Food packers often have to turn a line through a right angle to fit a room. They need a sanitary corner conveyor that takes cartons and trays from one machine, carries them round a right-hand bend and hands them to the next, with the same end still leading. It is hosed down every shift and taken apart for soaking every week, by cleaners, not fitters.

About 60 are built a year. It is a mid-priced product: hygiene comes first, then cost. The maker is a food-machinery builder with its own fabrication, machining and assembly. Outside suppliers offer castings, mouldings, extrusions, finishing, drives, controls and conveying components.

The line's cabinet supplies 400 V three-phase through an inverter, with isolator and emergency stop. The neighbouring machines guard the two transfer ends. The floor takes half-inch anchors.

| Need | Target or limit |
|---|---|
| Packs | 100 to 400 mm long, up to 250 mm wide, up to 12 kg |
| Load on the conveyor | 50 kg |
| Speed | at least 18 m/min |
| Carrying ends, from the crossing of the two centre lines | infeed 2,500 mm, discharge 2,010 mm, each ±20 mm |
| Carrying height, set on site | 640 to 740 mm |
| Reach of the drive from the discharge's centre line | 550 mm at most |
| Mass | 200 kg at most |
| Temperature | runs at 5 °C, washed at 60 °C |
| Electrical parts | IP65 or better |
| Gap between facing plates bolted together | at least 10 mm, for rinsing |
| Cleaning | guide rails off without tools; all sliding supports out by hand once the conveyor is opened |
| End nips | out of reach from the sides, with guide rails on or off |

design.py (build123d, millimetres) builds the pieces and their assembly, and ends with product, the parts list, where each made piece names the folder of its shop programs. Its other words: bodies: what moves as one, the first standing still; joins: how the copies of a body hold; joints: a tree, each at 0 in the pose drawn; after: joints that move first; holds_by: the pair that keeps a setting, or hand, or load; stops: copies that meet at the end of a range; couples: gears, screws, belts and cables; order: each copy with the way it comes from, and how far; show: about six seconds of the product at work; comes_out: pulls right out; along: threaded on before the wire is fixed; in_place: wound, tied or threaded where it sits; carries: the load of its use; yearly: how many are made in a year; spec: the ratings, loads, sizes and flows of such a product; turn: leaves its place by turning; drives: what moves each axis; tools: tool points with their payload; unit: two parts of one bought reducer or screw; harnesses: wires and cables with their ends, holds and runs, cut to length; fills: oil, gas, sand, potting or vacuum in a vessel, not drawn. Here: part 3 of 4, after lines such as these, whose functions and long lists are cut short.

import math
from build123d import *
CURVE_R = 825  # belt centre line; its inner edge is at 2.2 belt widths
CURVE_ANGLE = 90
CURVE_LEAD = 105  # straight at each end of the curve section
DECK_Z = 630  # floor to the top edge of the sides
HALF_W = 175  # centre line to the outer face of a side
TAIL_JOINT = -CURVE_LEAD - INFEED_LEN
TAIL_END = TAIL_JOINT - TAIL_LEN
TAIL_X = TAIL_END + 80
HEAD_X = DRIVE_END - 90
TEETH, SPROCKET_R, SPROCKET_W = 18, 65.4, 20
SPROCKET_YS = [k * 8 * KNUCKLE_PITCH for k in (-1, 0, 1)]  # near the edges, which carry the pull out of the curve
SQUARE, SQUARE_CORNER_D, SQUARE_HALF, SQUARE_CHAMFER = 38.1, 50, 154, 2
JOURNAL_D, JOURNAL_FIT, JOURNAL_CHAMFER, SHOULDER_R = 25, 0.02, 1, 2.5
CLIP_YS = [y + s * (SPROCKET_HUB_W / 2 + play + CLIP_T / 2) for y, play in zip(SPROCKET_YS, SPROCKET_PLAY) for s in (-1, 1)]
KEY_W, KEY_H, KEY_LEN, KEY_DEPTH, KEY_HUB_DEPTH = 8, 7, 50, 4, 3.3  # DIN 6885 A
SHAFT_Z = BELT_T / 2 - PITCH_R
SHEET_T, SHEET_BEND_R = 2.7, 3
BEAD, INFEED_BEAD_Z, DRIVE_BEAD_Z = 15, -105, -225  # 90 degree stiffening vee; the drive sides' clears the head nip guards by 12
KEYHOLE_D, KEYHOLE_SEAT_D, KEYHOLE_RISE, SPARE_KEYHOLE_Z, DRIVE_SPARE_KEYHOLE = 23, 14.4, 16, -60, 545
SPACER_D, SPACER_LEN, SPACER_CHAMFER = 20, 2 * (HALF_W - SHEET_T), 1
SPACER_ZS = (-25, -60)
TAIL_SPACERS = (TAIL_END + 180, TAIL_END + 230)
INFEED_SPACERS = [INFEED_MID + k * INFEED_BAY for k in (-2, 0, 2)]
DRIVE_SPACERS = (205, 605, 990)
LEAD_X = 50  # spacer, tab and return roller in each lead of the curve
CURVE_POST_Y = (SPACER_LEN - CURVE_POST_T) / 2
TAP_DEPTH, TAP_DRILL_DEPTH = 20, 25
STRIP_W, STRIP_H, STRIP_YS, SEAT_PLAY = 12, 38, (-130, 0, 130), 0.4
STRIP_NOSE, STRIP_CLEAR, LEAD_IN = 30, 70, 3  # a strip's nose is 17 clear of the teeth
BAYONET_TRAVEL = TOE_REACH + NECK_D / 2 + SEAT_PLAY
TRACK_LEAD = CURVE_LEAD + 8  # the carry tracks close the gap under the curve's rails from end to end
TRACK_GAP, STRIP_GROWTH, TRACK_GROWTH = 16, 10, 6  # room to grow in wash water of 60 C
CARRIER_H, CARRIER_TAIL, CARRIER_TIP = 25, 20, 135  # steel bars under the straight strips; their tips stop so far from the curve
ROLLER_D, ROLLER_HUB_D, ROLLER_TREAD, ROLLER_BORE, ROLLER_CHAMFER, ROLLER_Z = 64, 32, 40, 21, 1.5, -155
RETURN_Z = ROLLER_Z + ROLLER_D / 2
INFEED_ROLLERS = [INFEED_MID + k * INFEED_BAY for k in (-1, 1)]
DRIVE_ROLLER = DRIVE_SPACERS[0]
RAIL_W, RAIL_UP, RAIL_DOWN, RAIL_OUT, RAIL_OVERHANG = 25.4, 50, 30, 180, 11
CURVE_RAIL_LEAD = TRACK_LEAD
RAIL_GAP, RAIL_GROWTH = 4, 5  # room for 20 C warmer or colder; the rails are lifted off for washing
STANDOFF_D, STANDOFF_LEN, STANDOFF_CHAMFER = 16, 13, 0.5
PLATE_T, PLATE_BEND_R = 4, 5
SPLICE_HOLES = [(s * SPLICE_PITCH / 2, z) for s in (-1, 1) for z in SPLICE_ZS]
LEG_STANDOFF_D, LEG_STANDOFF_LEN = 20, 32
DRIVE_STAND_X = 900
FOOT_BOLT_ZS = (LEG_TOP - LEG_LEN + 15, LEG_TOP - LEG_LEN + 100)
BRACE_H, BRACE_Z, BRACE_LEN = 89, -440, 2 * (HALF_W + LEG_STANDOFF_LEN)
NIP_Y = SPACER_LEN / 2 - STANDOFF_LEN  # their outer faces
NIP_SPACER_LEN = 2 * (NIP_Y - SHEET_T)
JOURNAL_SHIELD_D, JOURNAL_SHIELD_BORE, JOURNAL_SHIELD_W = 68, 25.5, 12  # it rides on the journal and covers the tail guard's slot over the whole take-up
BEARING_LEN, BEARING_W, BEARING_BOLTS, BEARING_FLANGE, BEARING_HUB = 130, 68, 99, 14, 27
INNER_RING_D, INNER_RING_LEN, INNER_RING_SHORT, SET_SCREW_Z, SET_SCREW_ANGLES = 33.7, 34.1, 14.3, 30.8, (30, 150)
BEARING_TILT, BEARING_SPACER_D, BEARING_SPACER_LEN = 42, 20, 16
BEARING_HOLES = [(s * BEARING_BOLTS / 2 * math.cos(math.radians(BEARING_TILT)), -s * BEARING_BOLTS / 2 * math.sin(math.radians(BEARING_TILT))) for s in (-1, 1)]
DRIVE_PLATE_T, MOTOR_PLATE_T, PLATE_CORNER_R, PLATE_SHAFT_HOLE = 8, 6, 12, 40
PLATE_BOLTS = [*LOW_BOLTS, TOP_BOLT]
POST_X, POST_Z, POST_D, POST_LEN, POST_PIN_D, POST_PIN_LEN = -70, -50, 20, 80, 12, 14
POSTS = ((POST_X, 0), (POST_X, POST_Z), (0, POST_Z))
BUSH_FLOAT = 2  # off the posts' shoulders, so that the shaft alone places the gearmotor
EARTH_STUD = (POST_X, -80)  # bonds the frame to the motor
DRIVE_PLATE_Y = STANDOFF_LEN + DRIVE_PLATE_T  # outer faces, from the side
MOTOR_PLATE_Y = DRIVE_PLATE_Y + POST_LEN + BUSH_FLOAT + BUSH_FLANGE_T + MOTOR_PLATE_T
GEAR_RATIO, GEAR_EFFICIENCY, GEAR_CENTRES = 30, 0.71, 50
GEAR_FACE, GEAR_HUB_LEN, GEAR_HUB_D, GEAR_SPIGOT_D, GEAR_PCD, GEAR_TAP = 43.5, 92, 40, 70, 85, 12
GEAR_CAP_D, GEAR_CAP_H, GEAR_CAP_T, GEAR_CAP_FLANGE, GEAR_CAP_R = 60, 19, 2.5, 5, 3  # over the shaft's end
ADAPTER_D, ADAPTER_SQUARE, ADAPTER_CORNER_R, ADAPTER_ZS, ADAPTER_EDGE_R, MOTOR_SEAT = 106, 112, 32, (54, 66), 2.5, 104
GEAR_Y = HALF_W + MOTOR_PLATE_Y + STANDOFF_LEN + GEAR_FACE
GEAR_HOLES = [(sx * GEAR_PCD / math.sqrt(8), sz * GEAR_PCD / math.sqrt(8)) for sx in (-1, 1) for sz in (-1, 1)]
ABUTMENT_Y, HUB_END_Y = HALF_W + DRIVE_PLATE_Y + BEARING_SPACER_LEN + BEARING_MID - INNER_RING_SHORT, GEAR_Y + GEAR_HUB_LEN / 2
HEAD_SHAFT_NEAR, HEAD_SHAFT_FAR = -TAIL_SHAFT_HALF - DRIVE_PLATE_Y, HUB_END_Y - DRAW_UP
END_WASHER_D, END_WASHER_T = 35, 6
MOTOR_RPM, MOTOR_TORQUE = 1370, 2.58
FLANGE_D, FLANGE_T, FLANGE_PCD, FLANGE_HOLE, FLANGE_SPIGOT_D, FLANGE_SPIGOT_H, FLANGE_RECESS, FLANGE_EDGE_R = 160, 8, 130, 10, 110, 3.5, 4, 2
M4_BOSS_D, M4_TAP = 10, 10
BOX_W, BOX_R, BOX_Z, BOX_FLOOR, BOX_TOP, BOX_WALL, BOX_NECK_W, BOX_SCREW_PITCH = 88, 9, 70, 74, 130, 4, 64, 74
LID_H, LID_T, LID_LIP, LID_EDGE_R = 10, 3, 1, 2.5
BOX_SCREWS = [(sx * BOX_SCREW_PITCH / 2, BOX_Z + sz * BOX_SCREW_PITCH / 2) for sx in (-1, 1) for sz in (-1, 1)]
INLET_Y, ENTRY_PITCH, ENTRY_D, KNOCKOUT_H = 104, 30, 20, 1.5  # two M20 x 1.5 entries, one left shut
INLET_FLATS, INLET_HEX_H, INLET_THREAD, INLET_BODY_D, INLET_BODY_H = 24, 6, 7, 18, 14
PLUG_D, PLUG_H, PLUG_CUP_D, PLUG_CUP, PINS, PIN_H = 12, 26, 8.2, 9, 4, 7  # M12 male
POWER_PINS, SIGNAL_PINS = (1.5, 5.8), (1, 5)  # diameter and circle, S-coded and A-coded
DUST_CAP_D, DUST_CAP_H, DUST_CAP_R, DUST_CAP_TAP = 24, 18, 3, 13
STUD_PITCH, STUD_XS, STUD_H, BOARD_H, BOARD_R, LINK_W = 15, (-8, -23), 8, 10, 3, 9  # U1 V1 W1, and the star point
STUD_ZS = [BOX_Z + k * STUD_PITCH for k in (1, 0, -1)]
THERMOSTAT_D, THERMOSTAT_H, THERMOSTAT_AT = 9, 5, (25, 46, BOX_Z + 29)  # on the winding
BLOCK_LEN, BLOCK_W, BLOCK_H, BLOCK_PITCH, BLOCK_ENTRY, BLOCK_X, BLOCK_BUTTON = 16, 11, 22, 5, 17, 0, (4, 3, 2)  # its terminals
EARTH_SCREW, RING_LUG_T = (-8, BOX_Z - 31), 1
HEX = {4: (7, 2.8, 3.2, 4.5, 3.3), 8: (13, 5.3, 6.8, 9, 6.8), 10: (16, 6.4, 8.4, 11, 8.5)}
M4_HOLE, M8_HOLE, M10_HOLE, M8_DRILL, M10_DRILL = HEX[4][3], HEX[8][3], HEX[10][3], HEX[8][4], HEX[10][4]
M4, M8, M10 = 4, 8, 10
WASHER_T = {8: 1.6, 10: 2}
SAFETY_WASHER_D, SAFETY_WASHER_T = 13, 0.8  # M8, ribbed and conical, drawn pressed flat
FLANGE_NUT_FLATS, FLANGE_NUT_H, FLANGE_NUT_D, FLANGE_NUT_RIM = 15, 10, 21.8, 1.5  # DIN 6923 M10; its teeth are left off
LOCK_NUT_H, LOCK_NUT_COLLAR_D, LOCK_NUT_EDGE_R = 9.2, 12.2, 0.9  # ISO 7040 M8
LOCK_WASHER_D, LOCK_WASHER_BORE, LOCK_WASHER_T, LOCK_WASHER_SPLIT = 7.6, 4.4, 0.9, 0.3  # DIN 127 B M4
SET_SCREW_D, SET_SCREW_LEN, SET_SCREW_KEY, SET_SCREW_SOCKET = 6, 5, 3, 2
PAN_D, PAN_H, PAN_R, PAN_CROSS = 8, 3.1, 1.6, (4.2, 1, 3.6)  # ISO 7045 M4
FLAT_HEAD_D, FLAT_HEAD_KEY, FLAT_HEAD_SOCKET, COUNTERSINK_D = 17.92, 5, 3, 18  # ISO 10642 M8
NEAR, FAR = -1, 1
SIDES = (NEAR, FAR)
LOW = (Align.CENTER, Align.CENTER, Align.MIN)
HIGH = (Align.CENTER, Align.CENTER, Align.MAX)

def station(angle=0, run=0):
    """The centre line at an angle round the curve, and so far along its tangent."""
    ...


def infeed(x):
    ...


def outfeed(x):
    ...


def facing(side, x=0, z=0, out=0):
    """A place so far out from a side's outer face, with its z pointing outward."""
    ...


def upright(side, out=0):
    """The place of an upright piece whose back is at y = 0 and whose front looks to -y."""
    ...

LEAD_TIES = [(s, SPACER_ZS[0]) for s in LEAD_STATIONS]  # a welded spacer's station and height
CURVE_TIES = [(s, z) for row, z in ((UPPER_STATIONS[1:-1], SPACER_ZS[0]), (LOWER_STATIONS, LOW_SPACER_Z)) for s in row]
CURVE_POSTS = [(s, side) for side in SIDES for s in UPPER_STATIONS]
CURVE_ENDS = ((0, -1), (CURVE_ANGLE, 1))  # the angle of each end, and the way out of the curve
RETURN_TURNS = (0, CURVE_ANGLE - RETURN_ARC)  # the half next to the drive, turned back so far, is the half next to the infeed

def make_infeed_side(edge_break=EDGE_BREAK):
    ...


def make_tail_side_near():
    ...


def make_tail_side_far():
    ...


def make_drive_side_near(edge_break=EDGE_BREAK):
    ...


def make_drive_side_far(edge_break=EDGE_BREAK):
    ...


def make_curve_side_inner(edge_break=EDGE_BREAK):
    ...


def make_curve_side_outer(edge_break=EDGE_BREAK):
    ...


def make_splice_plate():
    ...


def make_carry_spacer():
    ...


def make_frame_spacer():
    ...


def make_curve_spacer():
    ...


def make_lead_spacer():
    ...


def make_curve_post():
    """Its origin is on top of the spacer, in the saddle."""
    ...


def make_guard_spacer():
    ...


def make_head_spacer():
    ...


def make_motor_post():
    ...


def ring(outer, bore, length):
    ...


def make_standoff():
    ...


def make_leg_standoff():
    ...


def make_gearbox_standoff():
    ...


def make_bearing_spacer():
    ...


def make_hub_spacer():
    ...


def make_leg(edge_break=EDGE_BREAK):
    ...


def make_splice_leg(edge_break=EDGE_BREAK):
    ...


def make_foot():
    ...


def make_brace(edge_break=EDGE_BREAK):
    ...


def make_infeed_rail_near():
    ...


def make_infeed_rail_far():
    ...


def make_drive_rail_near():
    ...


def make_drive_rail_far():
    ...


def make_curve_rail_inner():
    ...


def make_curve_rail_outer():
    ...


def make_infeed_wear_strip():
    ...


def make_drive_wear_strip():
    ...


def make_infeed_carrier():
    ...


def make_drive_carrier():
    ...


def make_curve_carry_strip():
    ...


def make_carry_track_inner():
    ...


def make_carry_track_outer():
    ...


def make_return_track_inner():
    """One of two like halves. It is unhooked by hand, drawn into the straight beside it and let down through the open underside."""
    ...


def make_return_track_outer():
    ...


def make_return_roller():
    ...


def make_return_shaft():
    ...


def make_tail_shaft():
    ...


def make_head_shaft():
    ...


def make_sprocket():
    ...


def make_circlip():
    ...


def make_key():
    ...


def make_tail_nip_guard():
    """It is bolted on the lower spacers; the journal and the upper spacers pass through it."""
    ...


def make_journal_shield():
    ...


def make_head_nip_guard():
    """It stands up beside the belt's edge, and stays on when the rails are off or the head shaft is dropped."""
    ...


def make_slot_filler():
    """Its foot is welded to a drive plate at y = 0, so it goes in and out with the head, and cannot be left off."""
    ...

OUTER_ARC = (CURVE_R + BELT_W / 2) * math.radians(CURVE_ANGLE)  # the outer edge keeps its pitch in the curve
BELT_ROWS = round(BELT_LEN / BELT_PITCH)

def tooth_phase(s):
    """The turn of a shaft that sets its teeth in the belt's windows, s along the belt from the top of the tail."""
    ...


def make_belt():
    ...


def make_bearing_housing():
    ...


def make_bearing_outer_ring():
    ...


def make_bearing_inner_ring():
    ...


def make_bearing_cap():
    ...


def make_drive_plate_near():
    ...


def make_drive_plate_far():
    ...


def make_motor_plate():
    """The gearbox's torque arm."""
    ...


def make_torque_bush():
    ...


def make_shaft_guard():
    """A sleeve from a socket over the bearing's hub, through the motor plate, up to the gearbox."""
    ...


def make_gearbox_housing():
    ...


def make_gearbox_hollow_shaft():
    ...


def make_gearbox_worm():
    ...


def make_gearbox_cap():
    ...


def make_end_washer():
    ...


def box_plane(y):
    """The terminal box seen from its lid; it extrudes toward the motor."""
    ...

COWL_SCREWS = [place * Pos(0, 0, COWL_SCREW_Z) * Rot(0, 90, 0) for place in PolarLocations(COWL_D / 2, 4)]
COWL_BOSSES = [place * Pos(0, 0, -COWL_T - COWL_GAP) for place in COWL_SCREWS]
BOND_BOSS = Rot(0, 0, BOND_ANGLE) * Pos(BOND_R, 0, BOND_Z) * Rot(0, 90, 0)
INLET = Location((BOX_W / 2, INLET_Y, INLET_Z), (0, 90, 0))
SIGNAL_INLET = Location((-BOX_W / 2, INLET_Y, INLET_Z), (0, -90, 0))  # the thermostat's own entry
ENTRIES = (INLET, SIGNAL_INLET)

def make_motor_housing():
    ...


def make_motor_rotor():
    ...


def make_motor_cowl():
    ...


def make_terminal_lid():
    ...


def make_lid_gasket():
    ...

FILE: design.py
def make_terminal_board():
    with BuildPart() as board:
        with BuildSketch(box_plane(BOX_FLOOR)):
            with Locations((sum(STUD_XS) / 2, BOX_Z)):
                RectangleRounded(len(STUD_XS) * STUD_PITCH, len(STUD_ZS) * STUD_PITCH, BOARD_R)
        extrude(amount=-BOARD_H)
        with BuildSketch(box_plane(BOX_FLOOR + BOARD_H)):
            with Locations([(x, z) for x in STUD_XS for z in STUD_ZS]):
                Circle(M4 / 2)
        extrude(amount=-STUD_H)
    return board.part


def make_star_link():
    with BuildPart() as link:
        with BuildSketch(Plane.XZ):
            SlotCenterToCenter(STUD_ZS[0] - STUD_ZS[-1], LINK_W, rotation=90)
            with GridLocations(0, STUD_PITCH, 1, len(STUD_ZS)):
                Circle(M4_HOLE / 2, mode=Mode.SUBTRACT)
        extrude(amount=-RING_LUG_T)
    return link.part


def make_winding_thermostat():
    with BuildPart() as thermostat:
        Cylinder(THERMOSTAT_D / 2, THERMOSTAT_H, align=LOW)
        fillet(thermostat.edges().sort_by(Axis.Z)[-1], 1)
    return thermostat.part


def make_thermostat_terminals():
    with BuildPart() as block:
        Box(BLOCK_LEN, BLOCK_W, BLOCK_H, align=LOW)
        with Locations((0, 0, BLOCK_H)):
            with GridLocations(BLOCK_LEN / 2, BLOCK_PITCH, 2, 2):
                Box(*BLOCK_BUTTON)  # each opens a spring clamp
    return block.part


def panel_plug(pin_d, circle):
    with BuildPart() as inlet:
        add(hexagon(INLET_FLATS, INLET_HEX_H))
        Cylinder(ENTRY_D / 2, INLET_THREAD, align=HIGH)
        Cylinder(INLET_BODY_D / 2, INLET_BODY_H, align=LOW)
        Cylinder(PLUG_D / 2, PLUG_H, align=LOW)
        with Locations((0, 0, PLUG_H - PLUG_CUP)):
            Cylinder(PLUG_CUP_D / 2, PLUG_CUP, align=LOW, mode=Mode.SUBTRACT)
            with PolarLocations(circle / 2, PINS):
                Cylinder(pin_d / 2, PIN_H, align=LOW)
    return inlet.part


def make_power_inlet():
    return panel_plug(*POWER_PINS)


def make_thermostat_plug():
    return panel_plug(*SIGNAL_PINS)


def make_inlet_cap():
    with BuildPart() as cap:
        Cylinder(DUST_CAP_D / 2, DUST_CAP_H, align=LOW)
        fillet(cap.edges().sort_by(Axis.Z)[-1], DUST_CAP_R)
        Cylinder(PLUG_D / 2, DUST_CAP_TAP, align=LOW, mode=Mode.SUBTRACT)
    return cap.part


# ---------------------------------------------------------------- fasteners


def hexagon(flats, height):
    with BuildPart(mode=Mode.PRIVATE) as head:
        Cylinder(flats * 0.58, height, align=LOW)
        chamfer(head.edges().filter_by(GeomType.CIRCLE), flats * 0.06)
        with BuildSketch():
            RegularPolygon(flats / 2, 6, major_radius=False)
        extrude(amount=height, mode=Mode.INTERSECT)
    return head.part


def make_bolt(size, length):
    with BuildPart() as bolt:
        add(hexagon(*HEX[size][:2]))
        Cylinder(size / 2, length, align=HIGH)
    return bolt.part


def make_nut(size):
    with BuildPart() as nut:
        add(hexagon(HEX[size][0], HEX[size][2]))
        Hole(size / 2)
    return nut.part


def make_lock_nut():
    with BuildPart() as nut:
        Cylinder(LOCK_NUT_COLLAR_D / 2, LOCK_NUT_H, align=LOW)
        fillet(nut.edges().sort_by(Axis.Z)[-1], LOCK_NUT_EDGE_R)
        add(hexagon(HEX[M8][0], HEX[M8][2]))
        Hole(M8 / 2)
    return nut.part


def make_flange_nut():
    with BuildPart() as nut:
        Cylinder(FLANGE_NUT_D / 2, FLANGE_NUT_RIM, align=LOW)
        with Locations((0, 0, FLANGE_NUT_RIM)):
            Cone(FLANGE_NUT_D / 2, M10_HOLE / 2, 2 * FLANGE_NUT_RIM, align=LOW)
        add(hexagon(FLANGE_NUT_FLATS, FLANGE_NUT_H))
        Hole(M10 / 2)
    return nut.part


def make_safety_washer():
    return ring(SAFETY_WASHER_D, 1.05 * M8, SAFETY_WASHER_T)


def make_washer(size):
    return ring(2 * size, 1.05 * size, WASHER_T[size])


def make_lock_washer():
    with BuildPart() as washer:
        add(ring(LOCK_WASHER_D, LOCK_WASHER_BORE, LOCK_WASHER_T))
        with Locations(Location((LOCK_WASHER_D / 2, 0, LOCK_WASHER_T / 2), (30, 0, 0))):
            Box(LOCK_WASHER_D, LOCK_WASHER_SPLIT, LOCK_WASHER_D, mode=Mode.SUBTRACT)
    return washer.part


def make_set_screw():
    with BuildPart() as screw:
        Cylinder(SET_SCREW_D / 2, SET_SCREW_LEN, align=HIGH)
        with BuildSketch():
            RegularPolygon(SET_SCREW_KEY / 2, 6, major_radius=False)
        extrude(amount=-SET_SCREW_SOCKET, mode=Mode.SUBTRACT)
    return screw.part


def make_flat_screw(length):
    with BuildPart() as screw:
        Cone(M8 / 2, FLAT_HEAD_D / 2, (FLAT_HEAD_D - M8) / 2, align=HIGH)
        Cylinder(M8 / 2, length, align=HIGH)
        with BuildSketch():
            RegularPolygon(FLAT_HEAD_KEY / 2, 6, major_radius=False)
        extrude(amount=-FLAT_HEAD_SOCKET, mode=Mode.SUBTRACT)
    return screw.part


def make_pan_screw(length):
    with BuildPart() as screw:
        Cylinder(PAN_D / 2, PAN_H, align=LOW)
        fillet(screw.edges().sort_by(Axis.Z)[-1], PAN_R)
        Cylinder(M4 / 2, length, align=HIGH)
        with Locations(Pos(0, 0, PAN_H), Location((0, 0, PAN_H), 90)):
            Box(*PAN_CROSS, mode=Mode.SUBTRACT)
    return screw.part


# ---------------------------------------------------------------- places

ACROSS = Rot(-90, 0, 0)  # lays a turned piece's z across the conveyor
TAIL_STAND, CURVE_STAND = infeed(TAIL_JOINT), station(CURVE_ANGLE / 2)
STANDS = [TAIL_STAND, CURVE_STAND, outfeed(DRIVE_STAND_X)]
SPLICES = [infeed(-CURVE_LEAD), outfeed(CURVE_LEAD)]
TAIL_TIES, INFEED_TIES, DRIVE_TIES = [*map(infeed, TAIL_SPACERS)], [*map(infeed, INFEED_SPACERS)], [*map(outfeed, DRIVE_SPACERS)]  # pairs of bolted spacers
*PLAIN_DRIVE_TIES, HEAD_TIE = DRIVE_TIES
ROLLERS = [s * Pos(0, 0, ROLLER_Z) for s in (*map(infeed, (*INFEED_ROLLERS, -LEAD_X)), *map(outfeed, (LEAD_X, DRIVE_ROLLER)))]
RETURN_HALVES = [Pos(0, 0, DECK_Z + RETURN_Z) * Rot(0, 0, turn) for turn in RETURN_TURNS]
TAIL, HEAD = infeed(TAIL_X) * Pos(0, 0, SHAFT_Z), outfeed(HEAD_X) * Pos(0, 0, SHAFT_Z)
TAIL_AXLE = TAIL * Rot(0, tooth_phase(0), 0) * ACROSS
HEAD_AXLE = HEAD * Rot(0, tooth_phase(OUTER_ARC + HEAD_X - TAIL_X), 0) * ACROSS
GEARBOX = HEAD * Pos(0, GEAR_Y, 0)
MOTOR = GEARBOX * Pos(GEAR_CENTRES, 0, MOTOR_SEAT)
THERMOSTAT, TERMINALS = MOTOR * Pos(THERMOSTAT_AT) * ACROSS, MOTOR * Pos(BLOCK_X, BOX_FLOOR, THERMOSTAT_AT[2]) * ACROSS


def spacer_ends(stations, heights=SPACER_ZS):
    return [s * facing(side, 0, z) for side in SIDES for s in stations for z in heights]


STACK, LEG_STACK, BEARING_STACK = STANDOFF_LEN + PLATE_T, LEG_STANDOFF_LEN + PLATE_T, BEARING_SPACER_LEN + BEARING_FLANGE
UPPER, LOWER = SPACER_ZS[:1], SPACER_ZS[1:]
TAIL_NIP_SEATS, HEAD_NIP_SEATS = spacer_ends(TAIL_TIES, LOWER), spacer_ends([HEAD_TIE])
LEG_SEATS = spacer_ends(STANDS[1:])
SPLICE_LEG_SEATS = [TAIL_STAND * facing(side, *hole) for side in SIDES for hole in SPLICE_HOLES]
SPLICE_SEATS = [s * facing(side, *hole) for s in SPLICES for side in SIDES for hole in SPLICE_HOLES]
FOOT_SEATS = [s * facing(side, 0, z, LEG_STACK) for s in STANDS for side in SIDES for z in FOOT_BOLT_ZS]
PLATE_SEATS = [HEAD * facing(side, *hole) for side in SIDES for hole in PLATE_BOLTS]
POST_SEATS = [HEAD * facing(FAR, *hole, DRIVE_PLATE_Y) for hole in POSTS]
GEAR_SEATS = [HEAD * facing(FAR, *hole, MOTOR_PLATE_Y) for hole in GEAR_HOLES]
GEAR_CAP_SEAT = GEARBOX * Pos(0, GEAR_FACE) * ACROSS
FLANGE_SEATS = [MOTOR * Rot(0, 0, 45 + 90 * k) * Pos(FLANGE_PCD / 2, 0, FLANGE_T) for k in range(4)]
BEARINGS = [s * Rot(0, BEARING_TILT, 0) * facing(side, out=out + BEARING_SPACER_LEN) * Rot(0, 0, 90 + 90 * side) for s, out in ((TAIL, 0), (HEAD, DRIVE_PLATE_Y)) for side in SIDES]
BEARING_SEATS = [b * Pos(s * BEARING_BOLTS / 2, 0, -BEARING_SPACER_LEN) for b in BEARINGS for s in SIDES]
EARTH_SEATS = [MOTOR * Pos(EARTH_SCREW[0], BOX_FLOOR + BOARD_H + RING_LUG_T, EARTH_SCREW[1]) * ACROSS, MOTOR * BOND_BOSS * Pos(0, 0, RING_LUG_T)]
STUD_SEAT = HEAD * facing(FAR, *EARTH_STUD, DRIVE_PLATE_Y)
SET_SCREWS = [b * Pos(0, 0, SET_SCREW_Z) * Rot(0, 0, a) * Rot(0, 90, 0) * Pos(0, 0, (JOURNAL_D - JOURNAL_FIT) / 2 + SET_SCREW_LEN) for b in BEARINGS for a in SET_SCREW_ANGLES]


def above(seats, height):
    return [seat * Pos(0, 0, height) for seat in seats]


def behind(seats, depth):
    """Places on the back of what the seats are on, pointing the other way."""
    return [seat * Pos(0, 0, -depth) * Rot(180, 0, 0) for seat in seats]


# The seats of the gearbox's bolts, each on a safety washer. All other bolts in tapped holes go in with food-grade threadlocker.
LOCKED = {"gearbox": behind(GEAR_SEATS, MOTOR_PLATE_T), "shaft": above([HEAD_AXLE], HUB_END_Y + END_WASHER_T)}
TAKE_UP_SEATS = behind(BEARING_SEATS[:4], SHEET_T)
BEARING_BOLT_SEATS = above(BEARING_SEATS, BEARING_STACK + WASHER_T[10])
SUNK = DRIVE_PLATE_T - (COUNTERSINK_D - FLAT_HEAD_D) / 2  # from the far plate's outer face to the tops of its flat heads


def locked(*uses):
    return {use: above(LOCKED[use], SAFETY_WASHER_T) for use in uses}


# The copies of each piece that serves in several places, by where they serve
HARDWARE = {
    "Standoff": {"splice": SPLICE_SEATS, "foot": FOOT_SEATS, "plate": PLATE_SEATS,
                 "tail guard": behind(TAIL_NIP_SEATS, SHEET_T), "head guard": behind(HEAD_NIP_SEATS, SHEET_T)},
    "Leg standoff": {"leg": SPLICE_LEG_SEATS + LEG_SEATS},
    "Gearbox standoff": {"gearbox": GEAR_SEATS},
    "Bolt M8x16": {"gearbox cap": [GEAR_CAP_SEAT * Pos(*hole, GEAR_CAP_FLANGE) for hole in GEAR_HOLES]},
    "Bolt M8x20": {"tail": spacer_ends(TAIL_TIES, UPPER), "infeed": spacer_ends(INFEED_TIES), "drive": spacer_ends(PLAIN_DRIVE_TIES), **locked("shaft")},
    "Post screw": {"post": behind(POST_SEATS, SUNK)},
    "Earth stud": {"earth": behind([STUD_SEAT], SUNK)},
    "Bolt M8x30": {"splice": above(SPLICE_SEATS, STACK), **locked("gearbox"), "motor": above(FLANGE_SEATS, WASHER_T[8])},
    "Bolt M8x35": {"foot": above(FOOT_SEATS, STACK + WASHER_T[8]), "plate": above(PLATE_SEATS, DRIVE_PLATE_Y), "tail guard": TAIL_NIP_SEATS, "head guard": HEAD_NIP_SEATS},
    "Bolt M8x50": {"leg": above(SPLICE_LEG_SEATS + LEG_SEATS, LEG_STACK)},
    "Nut M8": {"splice": behind(SPLICE_LEG_SEATS + SPLICE_SEATS, SHEET_T), "earth": [STUD_SEAT]},
    "Lock nut M8": {"foot": behind(FOOT_SEATS, PLATE_T), "plate": behind(PLATE_SEATS, SHEET_T), "motor": behind(FLANGE_SEATS, 2 * FLANGE_T + WASHER_T[8]), "earth": above([STUD_SEAT], HEX[M8][2] + RING_LUG_T)},
    "Washer M8": {"foot": above(FOOT_SEATS, STACK), "motor": FLANGE_SEATS + behind(FLANGE_SEATS, 2 * FLANGE_T)},
    "Safety washer M8": LOCKED,
    "Bearing spacer": {"bearing": BEARING_SEATS},
    "Washer M10": {"bearing": above(BEARING_SEATS, BEARING_STACK)},
    "Bolt M10x40": {"bearing": BEARING_BOLT_SEATS[4:]},
    "Bolt M10x45": {"bearing": BEARING_BOLT_SEATS[:4]},
    "Flange nut M10": {"take-up": TAKE_UP_SEATS},
    "Set screw": {"bearing": SET_SCREWS},
    "Cowl screw": {"motor": [MOTOR * place for place in COWL_SCREWS]},
    "Lock washer": {"motor": EARTH_SEATS},
    "Earth screw": {"motor": above(EARTH_SEATS, LOCK_WASHER_T)},
    "Nut M4": {"motor": [MOTOR * Pos(x, BOX_FLOOR + BOARD_H + RING_LUG_T, z) * ACROSS for x in STUD_XS for z in STUD_ZS]},
    "Lid screw": {"motor": [MOTOR * Pos(x, BOX_TOP + LID_H, z) * ACROSS for x, z in BOX_SCREWS]},
}


def copies(piece, places):
    return [place * piece for place in places]


def hardware(name, piece):
    return copies(piece, [place for places in HARDWARE[name].values() for place in places])


if __name__ == "__main__":
    assembly = Compound(children=[
        infeed(TAIL_END) * Pos(0, -HALF_W) * make_tail_side_near(),  # Tail side near-1
        infeed(TAIL_END) * Pos(0, HALF_W) * make_tail_side_far(),  # Tail side far-1

        *copies(make_infeed_side(), [infeed(TAIL_JOINT) * upright(NEAR), infeed(-CURVE_LEAD) * upright(FAR)]),  # Infeed side
        Pos(0, 0, DECK_Z) * make_curve_side_inner(),  # Curve side inner-1
        Pos(0, 0, DECK_Z) * make_curve_side_outer(),  # Curve side outer-1
        outfeed(CURVE_LEAD) * Pos(0, -HALF_W) * make_drive_side_near(),  # Drive side near-1
        outfeed(CURVE_LEAD) * Pos(0, HALF_W) * make_drive_side_far(),  # Drive side far-1
        *copies(make_carry_spacer(), [s * Pos(0, 0, SPACER_ZS[0]) * ACROSS for s in TAIL_TIES + INFEED_TIES + PLAIN_DRIVE_TIES + STANDS[1:]]),  # Carry spacer
        *copies(make_frame_spacer(), [s * Pos(0, 0, SPACER_ZS[1]) * ACROSS for s in INFEED_TIES + PLAIN_DRIVE_TIES + STANDS[1:]]),  # Frame spacer
        *copies(make_guard_spacer(), [s * Pos(0, 0, SPACER_ZS[1]) * ACROSS for s in (*TAIL_TIES, HEAD_TIE)]),  # Guard spacer
        HEAD_TIE * Pos(0, 0, SPACER_ZS[0]) * ACROSS * make_head_spacer(),  # Head spacer-1
        *copies(make_infeed_carrier(), [infeed(INFEED_SPACERS[0] - CARRIER_TAIL) * Pos(0, y) for y in STRIP_YS]),  # Infeed carrier
        *copies(make_drive_carrier(), [outfeed(CARRIER_TIP) * Pos(0, y) for y in STRIP_YS]),  # Drive carrier
        *copies(make_tail_nip_guard(), [TAIL * Pos(0, side * (NIP_Y - SHEET_T / 2)) for side in SIDES]),  # Tail nip guard
        *copies(make_head_nip_guard(), [HEAD * Pos(0, side * (NIP_Y - SHEET_T / 2)) for side in SIDES]),  # Head nip guard
        *copies(make_slot_filler(), [HEAD * upright(side, STANDOFF_LEN) * Rot(0, 0, 180) for side in SIDES]),  # Slot filler
        *copies(make_journal_shield(), behind([TAIL * facing(side) for side in SIDES], SHEET_T + (STANDOFF_LEN - JOURNAL_SHIELD_W) / 2)),  # Journal shield
        *copies(make_curve_spacer(), [station(*s) * Pos(0, 0, z) * ACROSS for s, z in CURVE_TIES]),  # Curve spacer
        *copies(make_lead_spacer(), [station(*s) * Pos(0, 0, z) * ACROSS for s, z in LEAD_TIES]),  # Lead spacer
        *copies(make_curve_post(), [station(*s) * Pos(0, side * CURVE_POST_Y, SPACER_ZS[0] + SPACER_D / 2) for s, side in CURVE_POSTS]),  # Curve post
        *copies(make_splice_plate(), [s * upright(side, STANDOFF_LEN) for s in SPLICES for side in SIDES]),  # Splice plate
        *copies(make_splice_leg(), [TAIL_STAND * upright(side, LEG_STANDOFF_LEN) for side in SIDES]),  # Splice leg
        *copies(make_leg(), [s * upright(side, LEG_STANDOFF_LEN) for s in STANDS[1:] for side in SIDES]),  # Leg
        *copies(make_brace(), [s * Pos(BEAD / 2, 0, BRACE_Z) for s in STANDS]),  # Brace
        *copies(make_foot(), [s * upright(side, LEG_STACK + STANDOFF_LEN) * Pos(0, 0, -DECK_Z) for s in STANDS for side in SIDES]),  # Foot
        *hardware("Standoff", make_standoff()),  # Standoff
        *hardware("Leg standoff", make_leg_standoff()),  # Leg standoff
        infeed(TAIL_END - RAIL_OVERHANG) * Pos(0, -RAIL_OUT) * make_infeed_rail_near(),  # Infeed rail near-1
        infeed(TAIL_END - RAIL_OVERHANG) * Pos(0, RAIL_OUT) * make_infeed_rail_far(),  # Infeed rail far-1
        Pos(0, 0, DECK_Z) * make_curve_rail_inner(),  # Curve rail inner-1
        Pos(0, 0, DECK_Z) * make_curve_rail_outer(),  # Curve rail outer-1
        outfeed(CURVE_RAIL_LEAD + RAIL_GAP) * Pos(0, -RAIL_OUT) * make_drive_rail_near(),  # Drive rail near-1
        outfeed(CURVE_RAIL_LEAD + RAIL_GAP) * Pos(0, RAIL_OUT) * make_drive_rail_far(),  # Drive rail far-1
        *copies(make_infeed_wear_strip(), [infeed(TAIL_X + STRIP_CLEAR) * Pos(0, y) for y in STRIP_YS]),  # Infeed wear strip
        *copies(make_drive_wear_strip(), [outfeed(TRACK_LEAD + TRACK_GAP) * Pos(0, y) for y in STRIP_YS]),  # Drive wear strip
        Pos(0, 0, DECK_Z) * make_curve_carry_strip(),  # Curve carry strip-1
        Pos(0, 0, DECK_Z) * make_carry_track_inner(),  # Carry track inner-1
        Pos(0, 0, DECK_Z) * make_carry_track_outer(),  # Carry track outer-1
        *copies(make_return_track_inner(), RETURN_HALVES),  # Return track inner
        *copies(make_return_track_outer(), RETURN_HALVES),  # Return track outer
        *copies(make_return_shaft(), [s * ACROSS for s in ROLLERS]),  # Return shaft
        *copies(make_return_roller(), [s * ACROSS for s in ROLLERS]),  # Return roller
        make_belt(),  # Belt-1
        TAIL_AXLE * make_tail_shaft(),  # Tail shaft-1
        HEAD_AXLE * make_head_shaft(),  # Head shaft-1
        *copies(make_sprocket(), [axle * Pos(0, 0, y) for axle in (TAIL_AXLE, HEAD_AXLE) for y in SPROCKET_YS]),  # Sprocket
        *copies(make_circlip(), [axle * Pos(0, 0, y) for axle in (TAIL_AXLE, HEAD_AXLE) for y in CLIP_YS]),  # Circlip
        *copies(make_bearing_housing(), BEARINGS),  # Bearing housing
        *copies(make_bearing_outer_ring(), BEARINGS),  # Bearing outer ring
        *copies(make_bearing_inner_ring(), BEARINGS),  # Bearing inner ring
        *copies(make_bearing_cap(), above(BEARINGS[:3], BEARING_HUB)),  # Bearing cap
        *hardware("Bearing spacer", make_bearing_spacer()),  # Bearing spacer
        HEAD * Pos(0, -HALF_W - STANDOFF_LEN) * make_drive_plate_near(),  # Drive plate near-1
        HEAD * Pos(0, HALF_W + DRIVE_PLATE_Y) * make_drive_plate_far(),  # Drive plate far-1
        *copies(make_motor_post(), POST_SEATS),  # Motor post
        *copies(make_torque_bush(), above(POST_SEATS, POST_LEN + BUSH_FLOAT)),  # Torque bush
        HEAD * Pos(0, HALF_W + MOTOR_PLATE_Y) * make_motor_plate(),  # Motor plate-1
        BEARINGS[3] * Pos(0, 0, BEARING_HUB) * make_shaft_guard(),  # Shaft guard-1
        HEAD_AXLE * Pos(0, 0, ABUTMENT_Y + INNER_RING_LEN) * make_hub_spacer(),  # Hub spacer-1
        HEAD_AXLE * Pos(JOURNAL_D / 2 - KEY_DEPTH, 0, GEAR_Y) * make_key(),  # Key-1
        *hardware("Gearbox standoff", make_gearbox_standoff()),  # Gearbox standoff
        GEARBOX * make_gearbox_housing(),  # Gearbox housing-1
        HEAD_AXLE * Pos(0, 0, GEAR_Y) * make_gearbox_hollow_shaft(),  # Gearbox hollow shaft-1
        GEARBOX * Pos(GEAR_CENTRES, 0) * make_gearbox_worm(),  # Gearbox worm-1
        HEAD_AXLE * Pos(0, 0, HUB_END_Y) * make_end_washer(),  # End washer-1
        GEAR_CAP_SEAT * make_gearbox_cap(),  # Gearbox cap-1
        MOTOR * make_motor_housing(),  # Motor housing-1
        MOTOR * make_motor_rotor(),  # Motor rotor-1
        MOTOR * make_motor_cowl(),  # Motor cowl-1
        MOTOR * make_terminal_board(),  # Terminal board-1
        MOTOR * Pos(STUD_XS[1], BOX_FLOOR + BOARD_H, BOX_Z) * make_star_link(),  # Star link-1
        THERMOSTAT * make_winding_thermostat(),  # Winding thermostat-1
        TERMINALS * make_thermostat_terminals(),  # Thermostat terminals-1
        MOTOR * make_lid_gasket(),  # Lid gasket-1
        MOTOR * make_terminal_lid(),  # Terminal lid-1
        MOTOR * INLET * make_power_inlet(),  # Power inlet-1
        MOTOR * SIGNAL_INLET * make_thermostat_plug(),  # Thermostat plug-1
        *copies(make_inlet_cap(), above([MOTOR * entry for entry in ENTRIES], INLET_BODY_H)),  # Inlet cap
        *hardware("Bolt M8x16", make_bolt(8, 16)),  # Bolt M8x16
        *hardware("Bolt M8x20", make_bolt(8, 20)),  # Bolt M8x20
        *hardware("Bolt M8x30", make_bolt(8, 30)),  # Bolt M8x30
        *hardware("Bolt M8x35", make_bolt(8, 35)),  # Bolt M8x35
        *hardware("Bolt M8x50", make_bolt(8, 50)),  # Bolt M8x50
        *hardware("Bolt M10x40", make_bolt(10, 40)),  # Bolt M10x40
        *hardware("Bolt M10x45", make_bolt(10, 45)),  # Bolt M10x45
        *hardware("Post screw", make_flat_screw(25)),  # Post screw
        *hardware("Earth stud", make_flat_screw(30)),  # Earth stud
        *hardware("Nut M4", make_nut(4)),  # Nut M4
        *hardware("Nut M8", make_nut(8)),  # Nut M8
        *hardware("Flange nut M10", make_flange_nut()),  # Flange nut M10
        *hardware("Lock nut M8", make_lock_nut()),  # Lock nut M8
        *hardware("Safety washer M8", make_safety_washer()),  # Safety washer M8
        *hardware("Washer M8", make_washer(8)),  # Washer M8
        *hardware("Washer M10", make_washer(10)),  # Washer M10
        *hardware("Set screw", make_set_screw()),  # Set screw
        *hardware("Cowl screw", make_pan_screw(8)),  # Cowl screw
        *hardware("Lock washer", make_lock_washer()),  # Lock washer
        *hardware("Earth screw", make_pan_screw(8)),  # Earth screw
        *hardware("Lid screw", make_pan_screw(16)),  # Lid screw
    ])


# ---------------------------------------------------------------- product


def named(piece, *numbers):
    return [f"{piece}-{n}" for n in numbers]


def serving(piece, use):
    """The names of the copies of a piece that serve in one place."""
    uses = [key for key, places in HARDWARE[piece].items() for _ in places]
    return [f"{piece}-{n}" for n, key in enumerate(uses, 1) if key == use]


def point(place, x=0, y=0, z=0):
    return [round(v, 3) for v in (place * Pos(x, y, z)).position]


def way(place, x=0, y=0, z=1):
    return [round(v, 6) for v in (place * Pos(x, y, z)).position - place.position]


def put(names, direction, travel):
    return {"put": [names] if isinstance(names, str) else names, "from": direction, "travel": travel}


def fit(piece, use, which=slice(None), direction=None, travel=45):
    """Steps that put hardware in along its own axis, or from the given direction."""
    steps = {}
    for name, place in list(zip(serving(piece, use), HARDWARE[piece][use]))[which]:
        steps.setdefault(tuple(direction or way(place)), []).append(name)
    return [put(names, list(key), travel) for key, names in steps.items()]


def thread(d, pitch, start, end, male=False):
    return {"male": male, "d": d, "pitch": pitch, "from": list(start), "to": list(end)}


def tapped_ends(length):
    return [thread(8, 1.25, (0, 0, s * length / 2), (0, 0, s * (length / 2 - TAP_DEPTH))) for s in SIDES]


def made(material, finish, *names, **more):
    return {name: {"folder": name.lower().replace(" ", "_"), "material": material, "finish": finish, **more} for name in names}


def stainless(standard):
    return {"bought": standard, "material": "stainless steel 304", "finish": "stainless steel"}


UP, DOWN = [0, 0, 1], [0, 0, -1]
STEEL, UHMW = ("stainless steel 304", "stainless steel"), ("UHMW-PE", "white plastic")
BEARING = "oval flanged bearing unit UCFL205, polymer housing, stainless insert sealed for life with food-grade grease, end cap"
REDUCER = "worm gearbox 050, ratio 30, bore 25, motor 71 B5, 84 N m, food-grade oil"
MOTOR_UNIT = "IEC induction motor 71 B5, 0.37 kW, 1370 rpm, 400 V 1.1 A, IP66, with thermal protector (winding thermostat, opens at 130 C)"
PLUG_THREADS = [thread(ENTRY_D, 1.5, (0, 0, 0), (0, 0, -INLET_THREAD), True), thread(PLUG_D, 1, (0, 0, INLET_BODY_H), (0, 0, PLUG_H), True)]
RAILS = ["Infeed rail near", "Infeed rail far", "Curve rail inner", "Curve rail outer", "Drive rail near", "Drive rail far"]
RAIL_SEATS = ["Infeed side-1", "Infeed side-2", "Curve side inner-1", "Curve side outer-1", "Drive side near-1", "Drive side far-1"]
CARRY_WAYS = ["Carry track inner", "Curve carry strip", "Carry track outer"]
RETURN_WAYS = ["Return track inner", "Return track outer"]
CURVE_SIDES = {NEAR: "Curve side inner-1", FAR: "Curve side outer-1"}
WELDED_SPACERS = {tie: f"{piece}-{n}" for piece, ties in (("Curve spacer", CURVE_TIES), ("Lead spacer", LEAD_TIES)) for n, tie in enumerate(ties, 1)}
RUNGS = {"Infeed": named("Frame spacer", 1, 2, 3), "Drive": named("Frame spacer", 4, 5, 7)}  # each straight's carriers are welded on them
LEGS = [*named("Splice leg", 1, 2), *named("Leg", 1, 2, 3, 4)]
FOOT_BOLTS = serving("Bolt M8x35", "foot")
RAIL_LIFT = 120
HEAD_TORQUE = round(MOTOR_TORQUE * GEAR_RATIO * GEAR_EFFICIENCY)  # 55 N m, 750 N of belt pull
HEAD_SPEED = MOTOR_RPM * 6 / GEAR_RATIO  # 274 degrees a second, 21 m of belt a minute
LOAD_KG = 60  # 15 kg on each metre of the carry run
BELT_PULL = 200  # N, rounded up: goods and belt on the strips at a friction of 0.15, with the curve, the return run and the slack loop


def turning(shaft, k):
    """What turns with the tail (k = 0) or the head shaft (k = 1)."""
    return [shaft, *named("Sprocket", *range(3 * k + 1, 3 * k + 4)), *named("Circlip", *range(6 * k + 1, 6 * k + 7)),
            *named("Bearing inner ring", 2 * k + 1, 2 * k + 2), *named("Set screw", *range(4 * k + 1, 4 * k + 5))]


def sprocket_steps(shaft, k, axle):
    far, near = way(axle), way(axle, z=-1)
    steps = [{"put": [shaft]}, put(f"Sprocket-{3 * k + 2}", near, 300)]
    for direction, sprocket, clips in ((near, 1, (3, 2, 1)), (far, 3, (4, 5, 6))):
        rings = [put(f"Circlip-{6 * k + n}", direction, 400) for n in clips]
        steps += [*rings[:2], put(f"Sprocket-{3 * k + sprocket}", direction, 340), rings[2]]
    return steps


def bearing_steps(k):
    """At the tail (k = 0, 1) the nuts are held in behind the nip guard, from above and below; the head's plates are tapped."""
    pair = slice(2 * k, 2 * k + 2)
    if k < 2:
        nuts = [put(nut, side, 130) for nut, side in zip(serving("Flange nut M10", "take-up"), (UP, DOWN, DOWN, UP))]
        bolting = [*nuts[pair], *fit("Bolt M10x45", "bearing", pair, travel=65)]
    else:
        bolting = fit("Bolt M10x40", "bearing", slice(2 * k - 4, 2 * k - 2), travel=65)
    return [*fit("Bearing spacer", "bearing", pair), put([f"Bearing {part}-{k + 1}" for part in ("housing", "outer ring", "inner ring")], way(BEARINGS[k]), 60),
            *fit("Washer M10", "bearing", pair), *bolting, *fit("Set screw", "bearing", pair, travel=60)]


def bed_steps(section):
    return {"group": f"{section.lower()} bed", "steps": [{"put": [f"{section} carrier-2"]}, put(RUNGS[section], DOWN, 30), put(named(f"{section} carrier", 1, 3), UP, 30)]}


def infeed_steps():
    across, (near_bolts, far_bolts) = way(TAIL, 0, FAR, 0), fit("Bolt M8x20", "infeed", travel=30)
    return {"group": "infeed section", "steps": [
        {"put": ["Infeed side-1"]}, put("@infeed bed", across, 30), put(named("Carry spacer", 3, 4, 5), across, 30), near_bolts, put("Infeed side-2", across, 40), far_bolts]}


def drive_steps():
    across, near, far, (near_bolts, far_bolts) = way(HEAD, 0, FAR, 0), slice(0, 2), slice(2, 4), fit("Bolt M8x20", "drive", travel=30)
    return {"group": "drive section", "steps": [
        {"put": ["Drive side near-1"]}, *fit("Standoff", "head guard", near), put("Head nip guard-1", across, 30), put(["Guard spacer-3", "Head spacer-1"], across, 30),
        *fit("Bolt M8x35", "head guard", near), put("@drive bed", across, 30), put(named("Carry spacer", 6, 7, 9), across, 30), near_bolts,
        put("Head nip guard-2", across, 40), *fit("Standoff", "head guard", far, across), put("Drive side far-1", across, 40), far_bolts, *fit("Bolt M8x35", "head guard", far)]}


def head_steps():
    """The head is built on the bench with its bearings and plates, and lifted into the sides' slots as one."""
    near, far = way(HEAD, 0, NEAR, 0), way(HEAD, 0, FAR, 0)
    return [{"group": "near plate", "steps": [{"put": ["Drive plate near-1"]}, put("Slot filler-1", far, 30), *bearing_steps(2)]},
            {"group": "far plate", "steps": [{"put": ["Drive plate far-1"]}, put("Slot filler-2", near, 30), *bearing_steps(3), put(named("Motor post", 1, 2, 3), far, 60), *fit("Post screw", "post", slice(2)),
                                             {"put": ["Post screw-3"], "path": [way(HEAD, 0, -26, 0), way(HEAD, 100, 0, 0)]},  # from the side, behind the filler
                                             *fit("Earth stud", "earth"), *fit("Nut M8", "earth")]},
            {"group": "head", "steps": [*sprocket_steps("Head shaft-1", 1, HEAD_AXLE), put("@near plate", near, 100), put("@far plate", far, 240)]},
            put("@head", DOWN, 320), *fit("Standoff", "plate", direction=way(HEAD, 1, 0, 0), travel=160),
            *fit("Lock nut M8", "plate", direction=way(HEAD, 1, 0, 0), travel=160), *fit("Bolt M8x35", "plate")]


def gearbox_steps():
    near, far = way(HEAD, 0, NEAR, 0), way(HEAD, 0, FAR, 0)
    return [{"group": "torque arm", "steps": [{"put": ["Motor plate-1"]}, put(named("Torque bush", 1, 2, 3), near, 20)]},
            {"group": "gearbox", "steps": [{"put": ["Gearbox housing-1", "Gearbox hollow shaft-1", "Gearbox worm-1"]}, *fit("Gearbox standoff", "gearbox", direction=near),
                                           put("@torque arm", near, 40), *fit("Safety washer M8", "gearbox"), *fit("Bolt M8x30", "gearbox")]},
            put("Hub spacer-1", far, 200), put("Shaft guard-1", far, 200), put("Key-1", way(HEAD_AXLE, 1, 0, 0), 20), put("@gearbox", far, 140)]


def tail_steps():
    """The tail section is bolted up round its shaft and nip guards."""
    across, near, far = way(TAIL, 0, FAR, 0), slice(0, 2), slice(2, 4)
    return {"group": "tail section", "steps": [
        {"put": ["Tail side near-1"]}, *fit("Standoff", "tail guard", near), put("Tail nip guard-1", across, 30), put(named("Guard spacer", 1, 2), across, 30), *fit("Bolt M8x35", "tail guard", near),
        put(named("Carry spacer", 1, 2), across, 30), *fit("Bolt M8x20", "tail", near), put("Journal shield-1", [-1, 0, 0], 130),
        put("@tail axle", across, 420), put("Tail nip guard-2", across, 90), put("Journal shield-2", across, 90), *fit("Standoff", "tail guard", far, across), put("Tail side far-1", across, 90),
        *fit("Bolt M8x20", "tail", far), *fit("Bolt M8x35", "tail guard", far), *bearing_steps(0), *bearing_steps(1)]}


def stand_steps(k):
    near, far, four = way(STANDS[k], 0, NEAR, 0), way(STANDS[k], 0, FAR, 0), slice(4 * k, 4 * k + 4)
    return {"group": f"stand {k + 1}", "steps": [
        {"put": [f"Brace-{k + 1}"]}, put(LEGS[2 * k], near, 40), put(LEGS[2 * k + 1], far, 40), *fit("Standoff", "foot", four), put(f"Foot-{2 * k + 1}", near, 40), put(f"Foot-{2 * k + 2}", far, 40),
        *fit("Washer M8", "foot", four), *fit("Bolt M8x35", "foot", four), *fit("Lock nut M8", "foot", four, travel=20)]}


def return_shaft_step(*numbers):
    """Each roller is held up behind the keyholes' wide ends while its shaft passes through; both then drop into the seats."""
    return {"put": named("Return shaft", *numbers), "path": [[0, 0, KEYHOLE_RISE], way(ROLLERS[numbers[0] - 1], 0, 400, 0)]}


def strip_step(piece, straight):
    """The strips of one straight are dropped over the spacers and pushed along the travel."""
    return {"put": named(piece, 1, 2, 3), "path": [way(straight, -BAYONET_TRAVEL, 0, 0), [0, 0, 80]]}


def unhook(y, travel):
    """The turn against the belt's travel that frees the toes of a strip or track of the curve."""
    return {"at": [0, 0, 0], "axis": [0, 0, travel], "angle": round(math.degrees(BAYONET_TRAVEL / (CURVE_R + y)), 2)}


def track_step(piece, y):
    """The same round the curve."""
    return {**put(f"{piece}-1", UP, 100), "turn": unhook(y, 1)}


def return_track_steps(piece, side, asides, draw):
    """Each half comes up through the open underside of the straight next to it, and is passed in over the lower spacers."""
    return [{"put": [f"{piece}-{n}"], "turn": unhook(side * STRIP_YS[-1], -1), "path": [[0, 0, 25], way(station(angle), 0, aside, 0), way(station(angle), out * draw, 0, 0), [0, 0, -250]]}
            for n, ((angle, out), aside) in enumerate(zip(reversed(CURVE_ENDS), asides), 1)]


def leads(copy, entry, pins):
    """The leads that come out of the back of a panel plug, from the top down."""
    return {"on": copy, "by": "lead", "at": point(MOTOR * entry, z=-INLET_THREAD), "out": way(MOTOR * entry, z=-1),
            "pins": {pin: point(Pos(0, 0, 3 * ((len(pins) - 1) / 2 - k)) * MOTOR * entry, z=-INLET_THREAD) for k, pin in enumerate(pins)}}


def lug(copy, x, z):
    return {"on": copy, "by": "ring M4", "at": point(MOTOR, x, BOX_FLOOR + BOARD_H, z), "out": way(MOTOR, 1, 0, 0), "row": way(MOTOR, 0, 1, 0)}


def clamps(side):
    """The pair of spring clamps at one end of the thermostat's terminals."""
    return {"on": "Thermostat terminals-1", "by": "spring", "at": point(TERMINALS, side * BLOCK_LEN / 2, 0, BLOCK_ENTRY), "out": way(TERMINALS, side, 0, 0), "row": DOWN, "pitch": BLOCK_PITCH}


def hinge(name, place):
    return {"name": name, "type": "hinge", "on": "frame", "moves": name, "at": point(place), "axis": way(place)}


product = {
    "name": "Sanitary curved modular-belt conveyor",
    "yearly": 60,
    "pieces": {
        **made(*STEEL, "Tail side near", "Tail side far", "Infeed side", "Curve side inner", "Curve side outer", "Drive side near", "Drive side far", "Curve spacer", "Lead spacer", "Curve post", "Splice plate", "Standoff", "Leg standoff",
               "Splice leg", "Leg", "Brace", "Foot", "Return shaft", "Tail shaft", "Bearing spacer", "Infeed carrier", "Drive carrier", "Motor plate", "Gearbox standoff", "Tail nip guard", "Head nip guard",
               "Slot filler", "Hub spacer", "End washer"),
        **made(*STEEL, "Carry spacer", "Frame spacer", threads=tapped_ends(SPACER_LEN)),
        **made(*STEEL, "Guard spacer", "Head spacer", threads=tapped_ends(NIP_SPACER_LEN)),
        **made(*STEEL, "Motor post", threads=[thread(8, 1.25, (0, 0, 0), (0, 0, TAP_DEPTH))]),
        **made(*STEEL, "Drive plate near", "Drive plate far", threads=[thread(10, 1.5, (x, 0, z), (x, -DRIVE_PLATE_T, z)) for x, z in BEARING_HOLES]),
        **made(*STEEL, "Head shaft", threads=[thread(8, 1.25, (0, 0, HEAD_SHAFT_FAR), (0, 0, HEAD_SHAFT_FAR - TAP_DEPTH))]),
        **made(*UHMW, *RAILS, "Infeed wear strip", "Drive wear strip", "Carry track outer", "Return roller", "Shaft guard", "Journal shield"),
        **made("UHMW-PE", "#39425a plastic", *CARRY_WAYS[:2], *RETURN_WAYS),
        "Belt": {"bought": f"modular radius belt, flush grid, pitch 25.4, 304.8 wide, {BELT_ROWS} rows on nylon hinge rods, endless, 1100 N allowed in a curve", "material": "acetal (POM)", "finish": "#dfe3ec plastic", "grams": 23500},
        "Sprocket": {"bought": f"moulded sprocket of the radius belt's own series, {TEETH} teeth, square bore {SQUARE}", "material": "acetal (POM)", "finish": "white plastic", "grams": 320},
        "Torque bush": {"bought": "flanged rubber anti-vibration bush 12 x 20 x 10, 80 Shore A", "material": "rubber NBR", "finish": "black rubber", "grams": 3},
        "Bearing housing": {"bought": BEARING, "material": "PBT-GF30", "finish": "white plastic", "grams": 120},  # its bolt holes have stainless bushes
        "Bearing outer ring": {"bought": BEARING, "material": "stainless steel 440C", "finish": "stainless steel", "grams": 105},
        "Bearing inner ring": {"bought": BEARING, "material": "stainless steel 440C", "finish": "stainless steel", "grams": 86,
                               "threads": [thread(6, 1, *(point(Rot(0, 0, a), d / 2, 0, SET_SCREW_Z) for d in (INNER_RING_D, JOURNAL_D))) for a in SET_SCREW_ANGLES]},
        "Bearing cap": {"bought": BEARING, "material": "PP", "finish": "white plastic", "grams": 13},  # it snaps into a groove of the housing
        "Gearbox housing": {"bought": REDUCER, "material": "aluminium", "finish": "#6b6d70 paint", "grams": 2450,
                            "threads": [thread(8, 1.25, (x, s * GEAR_FACE, z), (x, s * (GEAR_FACE - GEAR_TAP), z)) for x, z in GEAR_HOLES for s in SIDES]},
        "Gearbox cap": {"bought": "protective cap for the hollow shaft of a worm box 050", "material": "PA6-GF30", "finish": "black plastic", "grams": 40},
        "Gearbox hollow shaft": {"bought": REDUCER, "material": "cast iron and bronze", "finish": "bronze", "grams": 900},
        "Gearbox worm": {"bought": REDUCER, "material": "case-hardening steel", "finish": "steel", "grams": 550},
        "Motor housing": {"bought": MOTOR_UNIT, "material": "aluminium", "finish": "#6b6d70 paint", "grams": 4100,
                          "threads": [*(thread(4, 0.7, (x, BOX_TOP, z), (x, BOX_TOP - M4_TAP, z)) for x, z in BOX_SCREWS), *(thread(4, 0.7, point(s), point(s, z=-M4_TAP)) for s in (*COWL_BOSSES, BOND_BOSS)),
                                      thread(4, 0.7, *((EARTH_SCREW[0], BOX_FLOOR + h, EARTH_SCREW[1]) for h in (BOARD_H, 0))), *(thread(ENTRY_D, 1.5, point(s), point(s, z=-BOX_WALL)) for s in ENTRIES)]},
        "Motor rotor": {"bought": MOTOR_UNIT, "material": "steel C45", "finish": "steel", "grams": 1700},
        "Motor cowl": {"bought": MOTOR_UNIT, "material": "mild steel", "finish": "#6b6d70 paint", "grams": 280},
        "Terminal lid": {"bought": MOTOR_UNIT, "material": "aluminium", "finish": "#6b6d70 paint", "grams": 95},
        "Lid gasket": {"bought": MOTOR_UNIT, "material": "rubber NBR", "finish": "black rubber", "grams": 2},
        "Terminal board": {"bought": MOTOR_UNIT, "material": "bakelite", "finish": "black plastic", "grams": 35,  # its studs are brass
                           "threads": [thread(4, 0.7, (x, BOX_FLOOR + BOARD_H, z), (x, BOX_FLOOR + BOARD_H + STUD_H, z), True) for x in STUD_XS for z in STUD_ZS]},
        "Winding thermostat": {"bought": MOTOR_UNIT, "material": "brass C260", "finish": "steel", "grams": 2},
        "Thermostat terminals": {"bought": MOTOR_UNIT, "material": "PA6 V0", "finish": "grey plastic", "grams": 6},
        "Star link": {"bought": MOTOR_UNIT, "material": "brass C260", "finish": "brass", "grams": 3},
        # Each plug's pins stand in an insulating insert, and an O-ring lies under its hexagon
        "Power inlet": {"bought": "panel plug M12 power S-coded, 3 poles and earth, 630 V 12 A, IP67, metal shell for the cable's screen, with leads", "material": "brass C360", "finish": "blackened steel", "grams": 45, "threads": PLUG_THREADS},
        "Thermostat plug": {"bought": "panel plug M12 A-coded, 4 poles, 250 V 4 A, IP67, with leads", "material": "PA6-GF30 V0", "finish": "black plastic", "grams": 14, "threads": PLUG_THREADS},
        "Inlet cap": {"bought": "screw-on dust cap for an M12 plug", "material": "PA6", "finish": "#4d0d1d plastic", "grams": 7, "threads": [thread(PLUG_D, 1, (0, 0, 0), (0, 0, DUST_CAP_TAP))]},
        "Circlip": {**stainless("stainless circlip 50 x 2 for the corner grooves of a 38.1 square shaft"), "material": "stainless spring steel 301", "grams": 10},
        "Key": {**stainless("parallel key DIN6885 A 8 x 7 x 50"), "grams": 21},
        **{name: stainless("ISO4017 " + name.split()[1]) for name in HARDWARE if name.startswith("Bolt")},
        **{f"Nut M{size}": stainless(f"ISO4032 M{size}") for size in (M4, M8)},
        "Flange nut M10": {**stainless("serrated flange nut M10, stainless A2, DIN 6923"), "grams": 13, "threads": [thread(M10, 1.5, (0, 0, 0), (0, 0, FLANGE_NUT_H))]},
        **{f"Washer M{size}": stainless(f"ISO7089 M{size}") for size in WASHER_T},
        "Lock nut M8": stainless("ISO7040 M8"),
        "Safety washer M8": {**stainless(f"ribbed conical lock washer M8, {SAFETY_WASHER_D} x {SAFETY_WASHER_T}"), "grams": 0.5},
        "Post screw": stainless("ISO10642 M8x25"),
        "Earth stud": stainless("ISO10642 M8x30"),
        "Set screw": stainless("ISO4026 M6x5"),
        "Cowl screw": stainless("ISO7045 M4x8"),
        "Lock washer": {**stainless("spring lock washer M4, DIN 127 B, 4.1 x 7.6 x 0.9"), "grams": 0.2},
        "Earth screw": stainless("ISO7045 M4x8"),
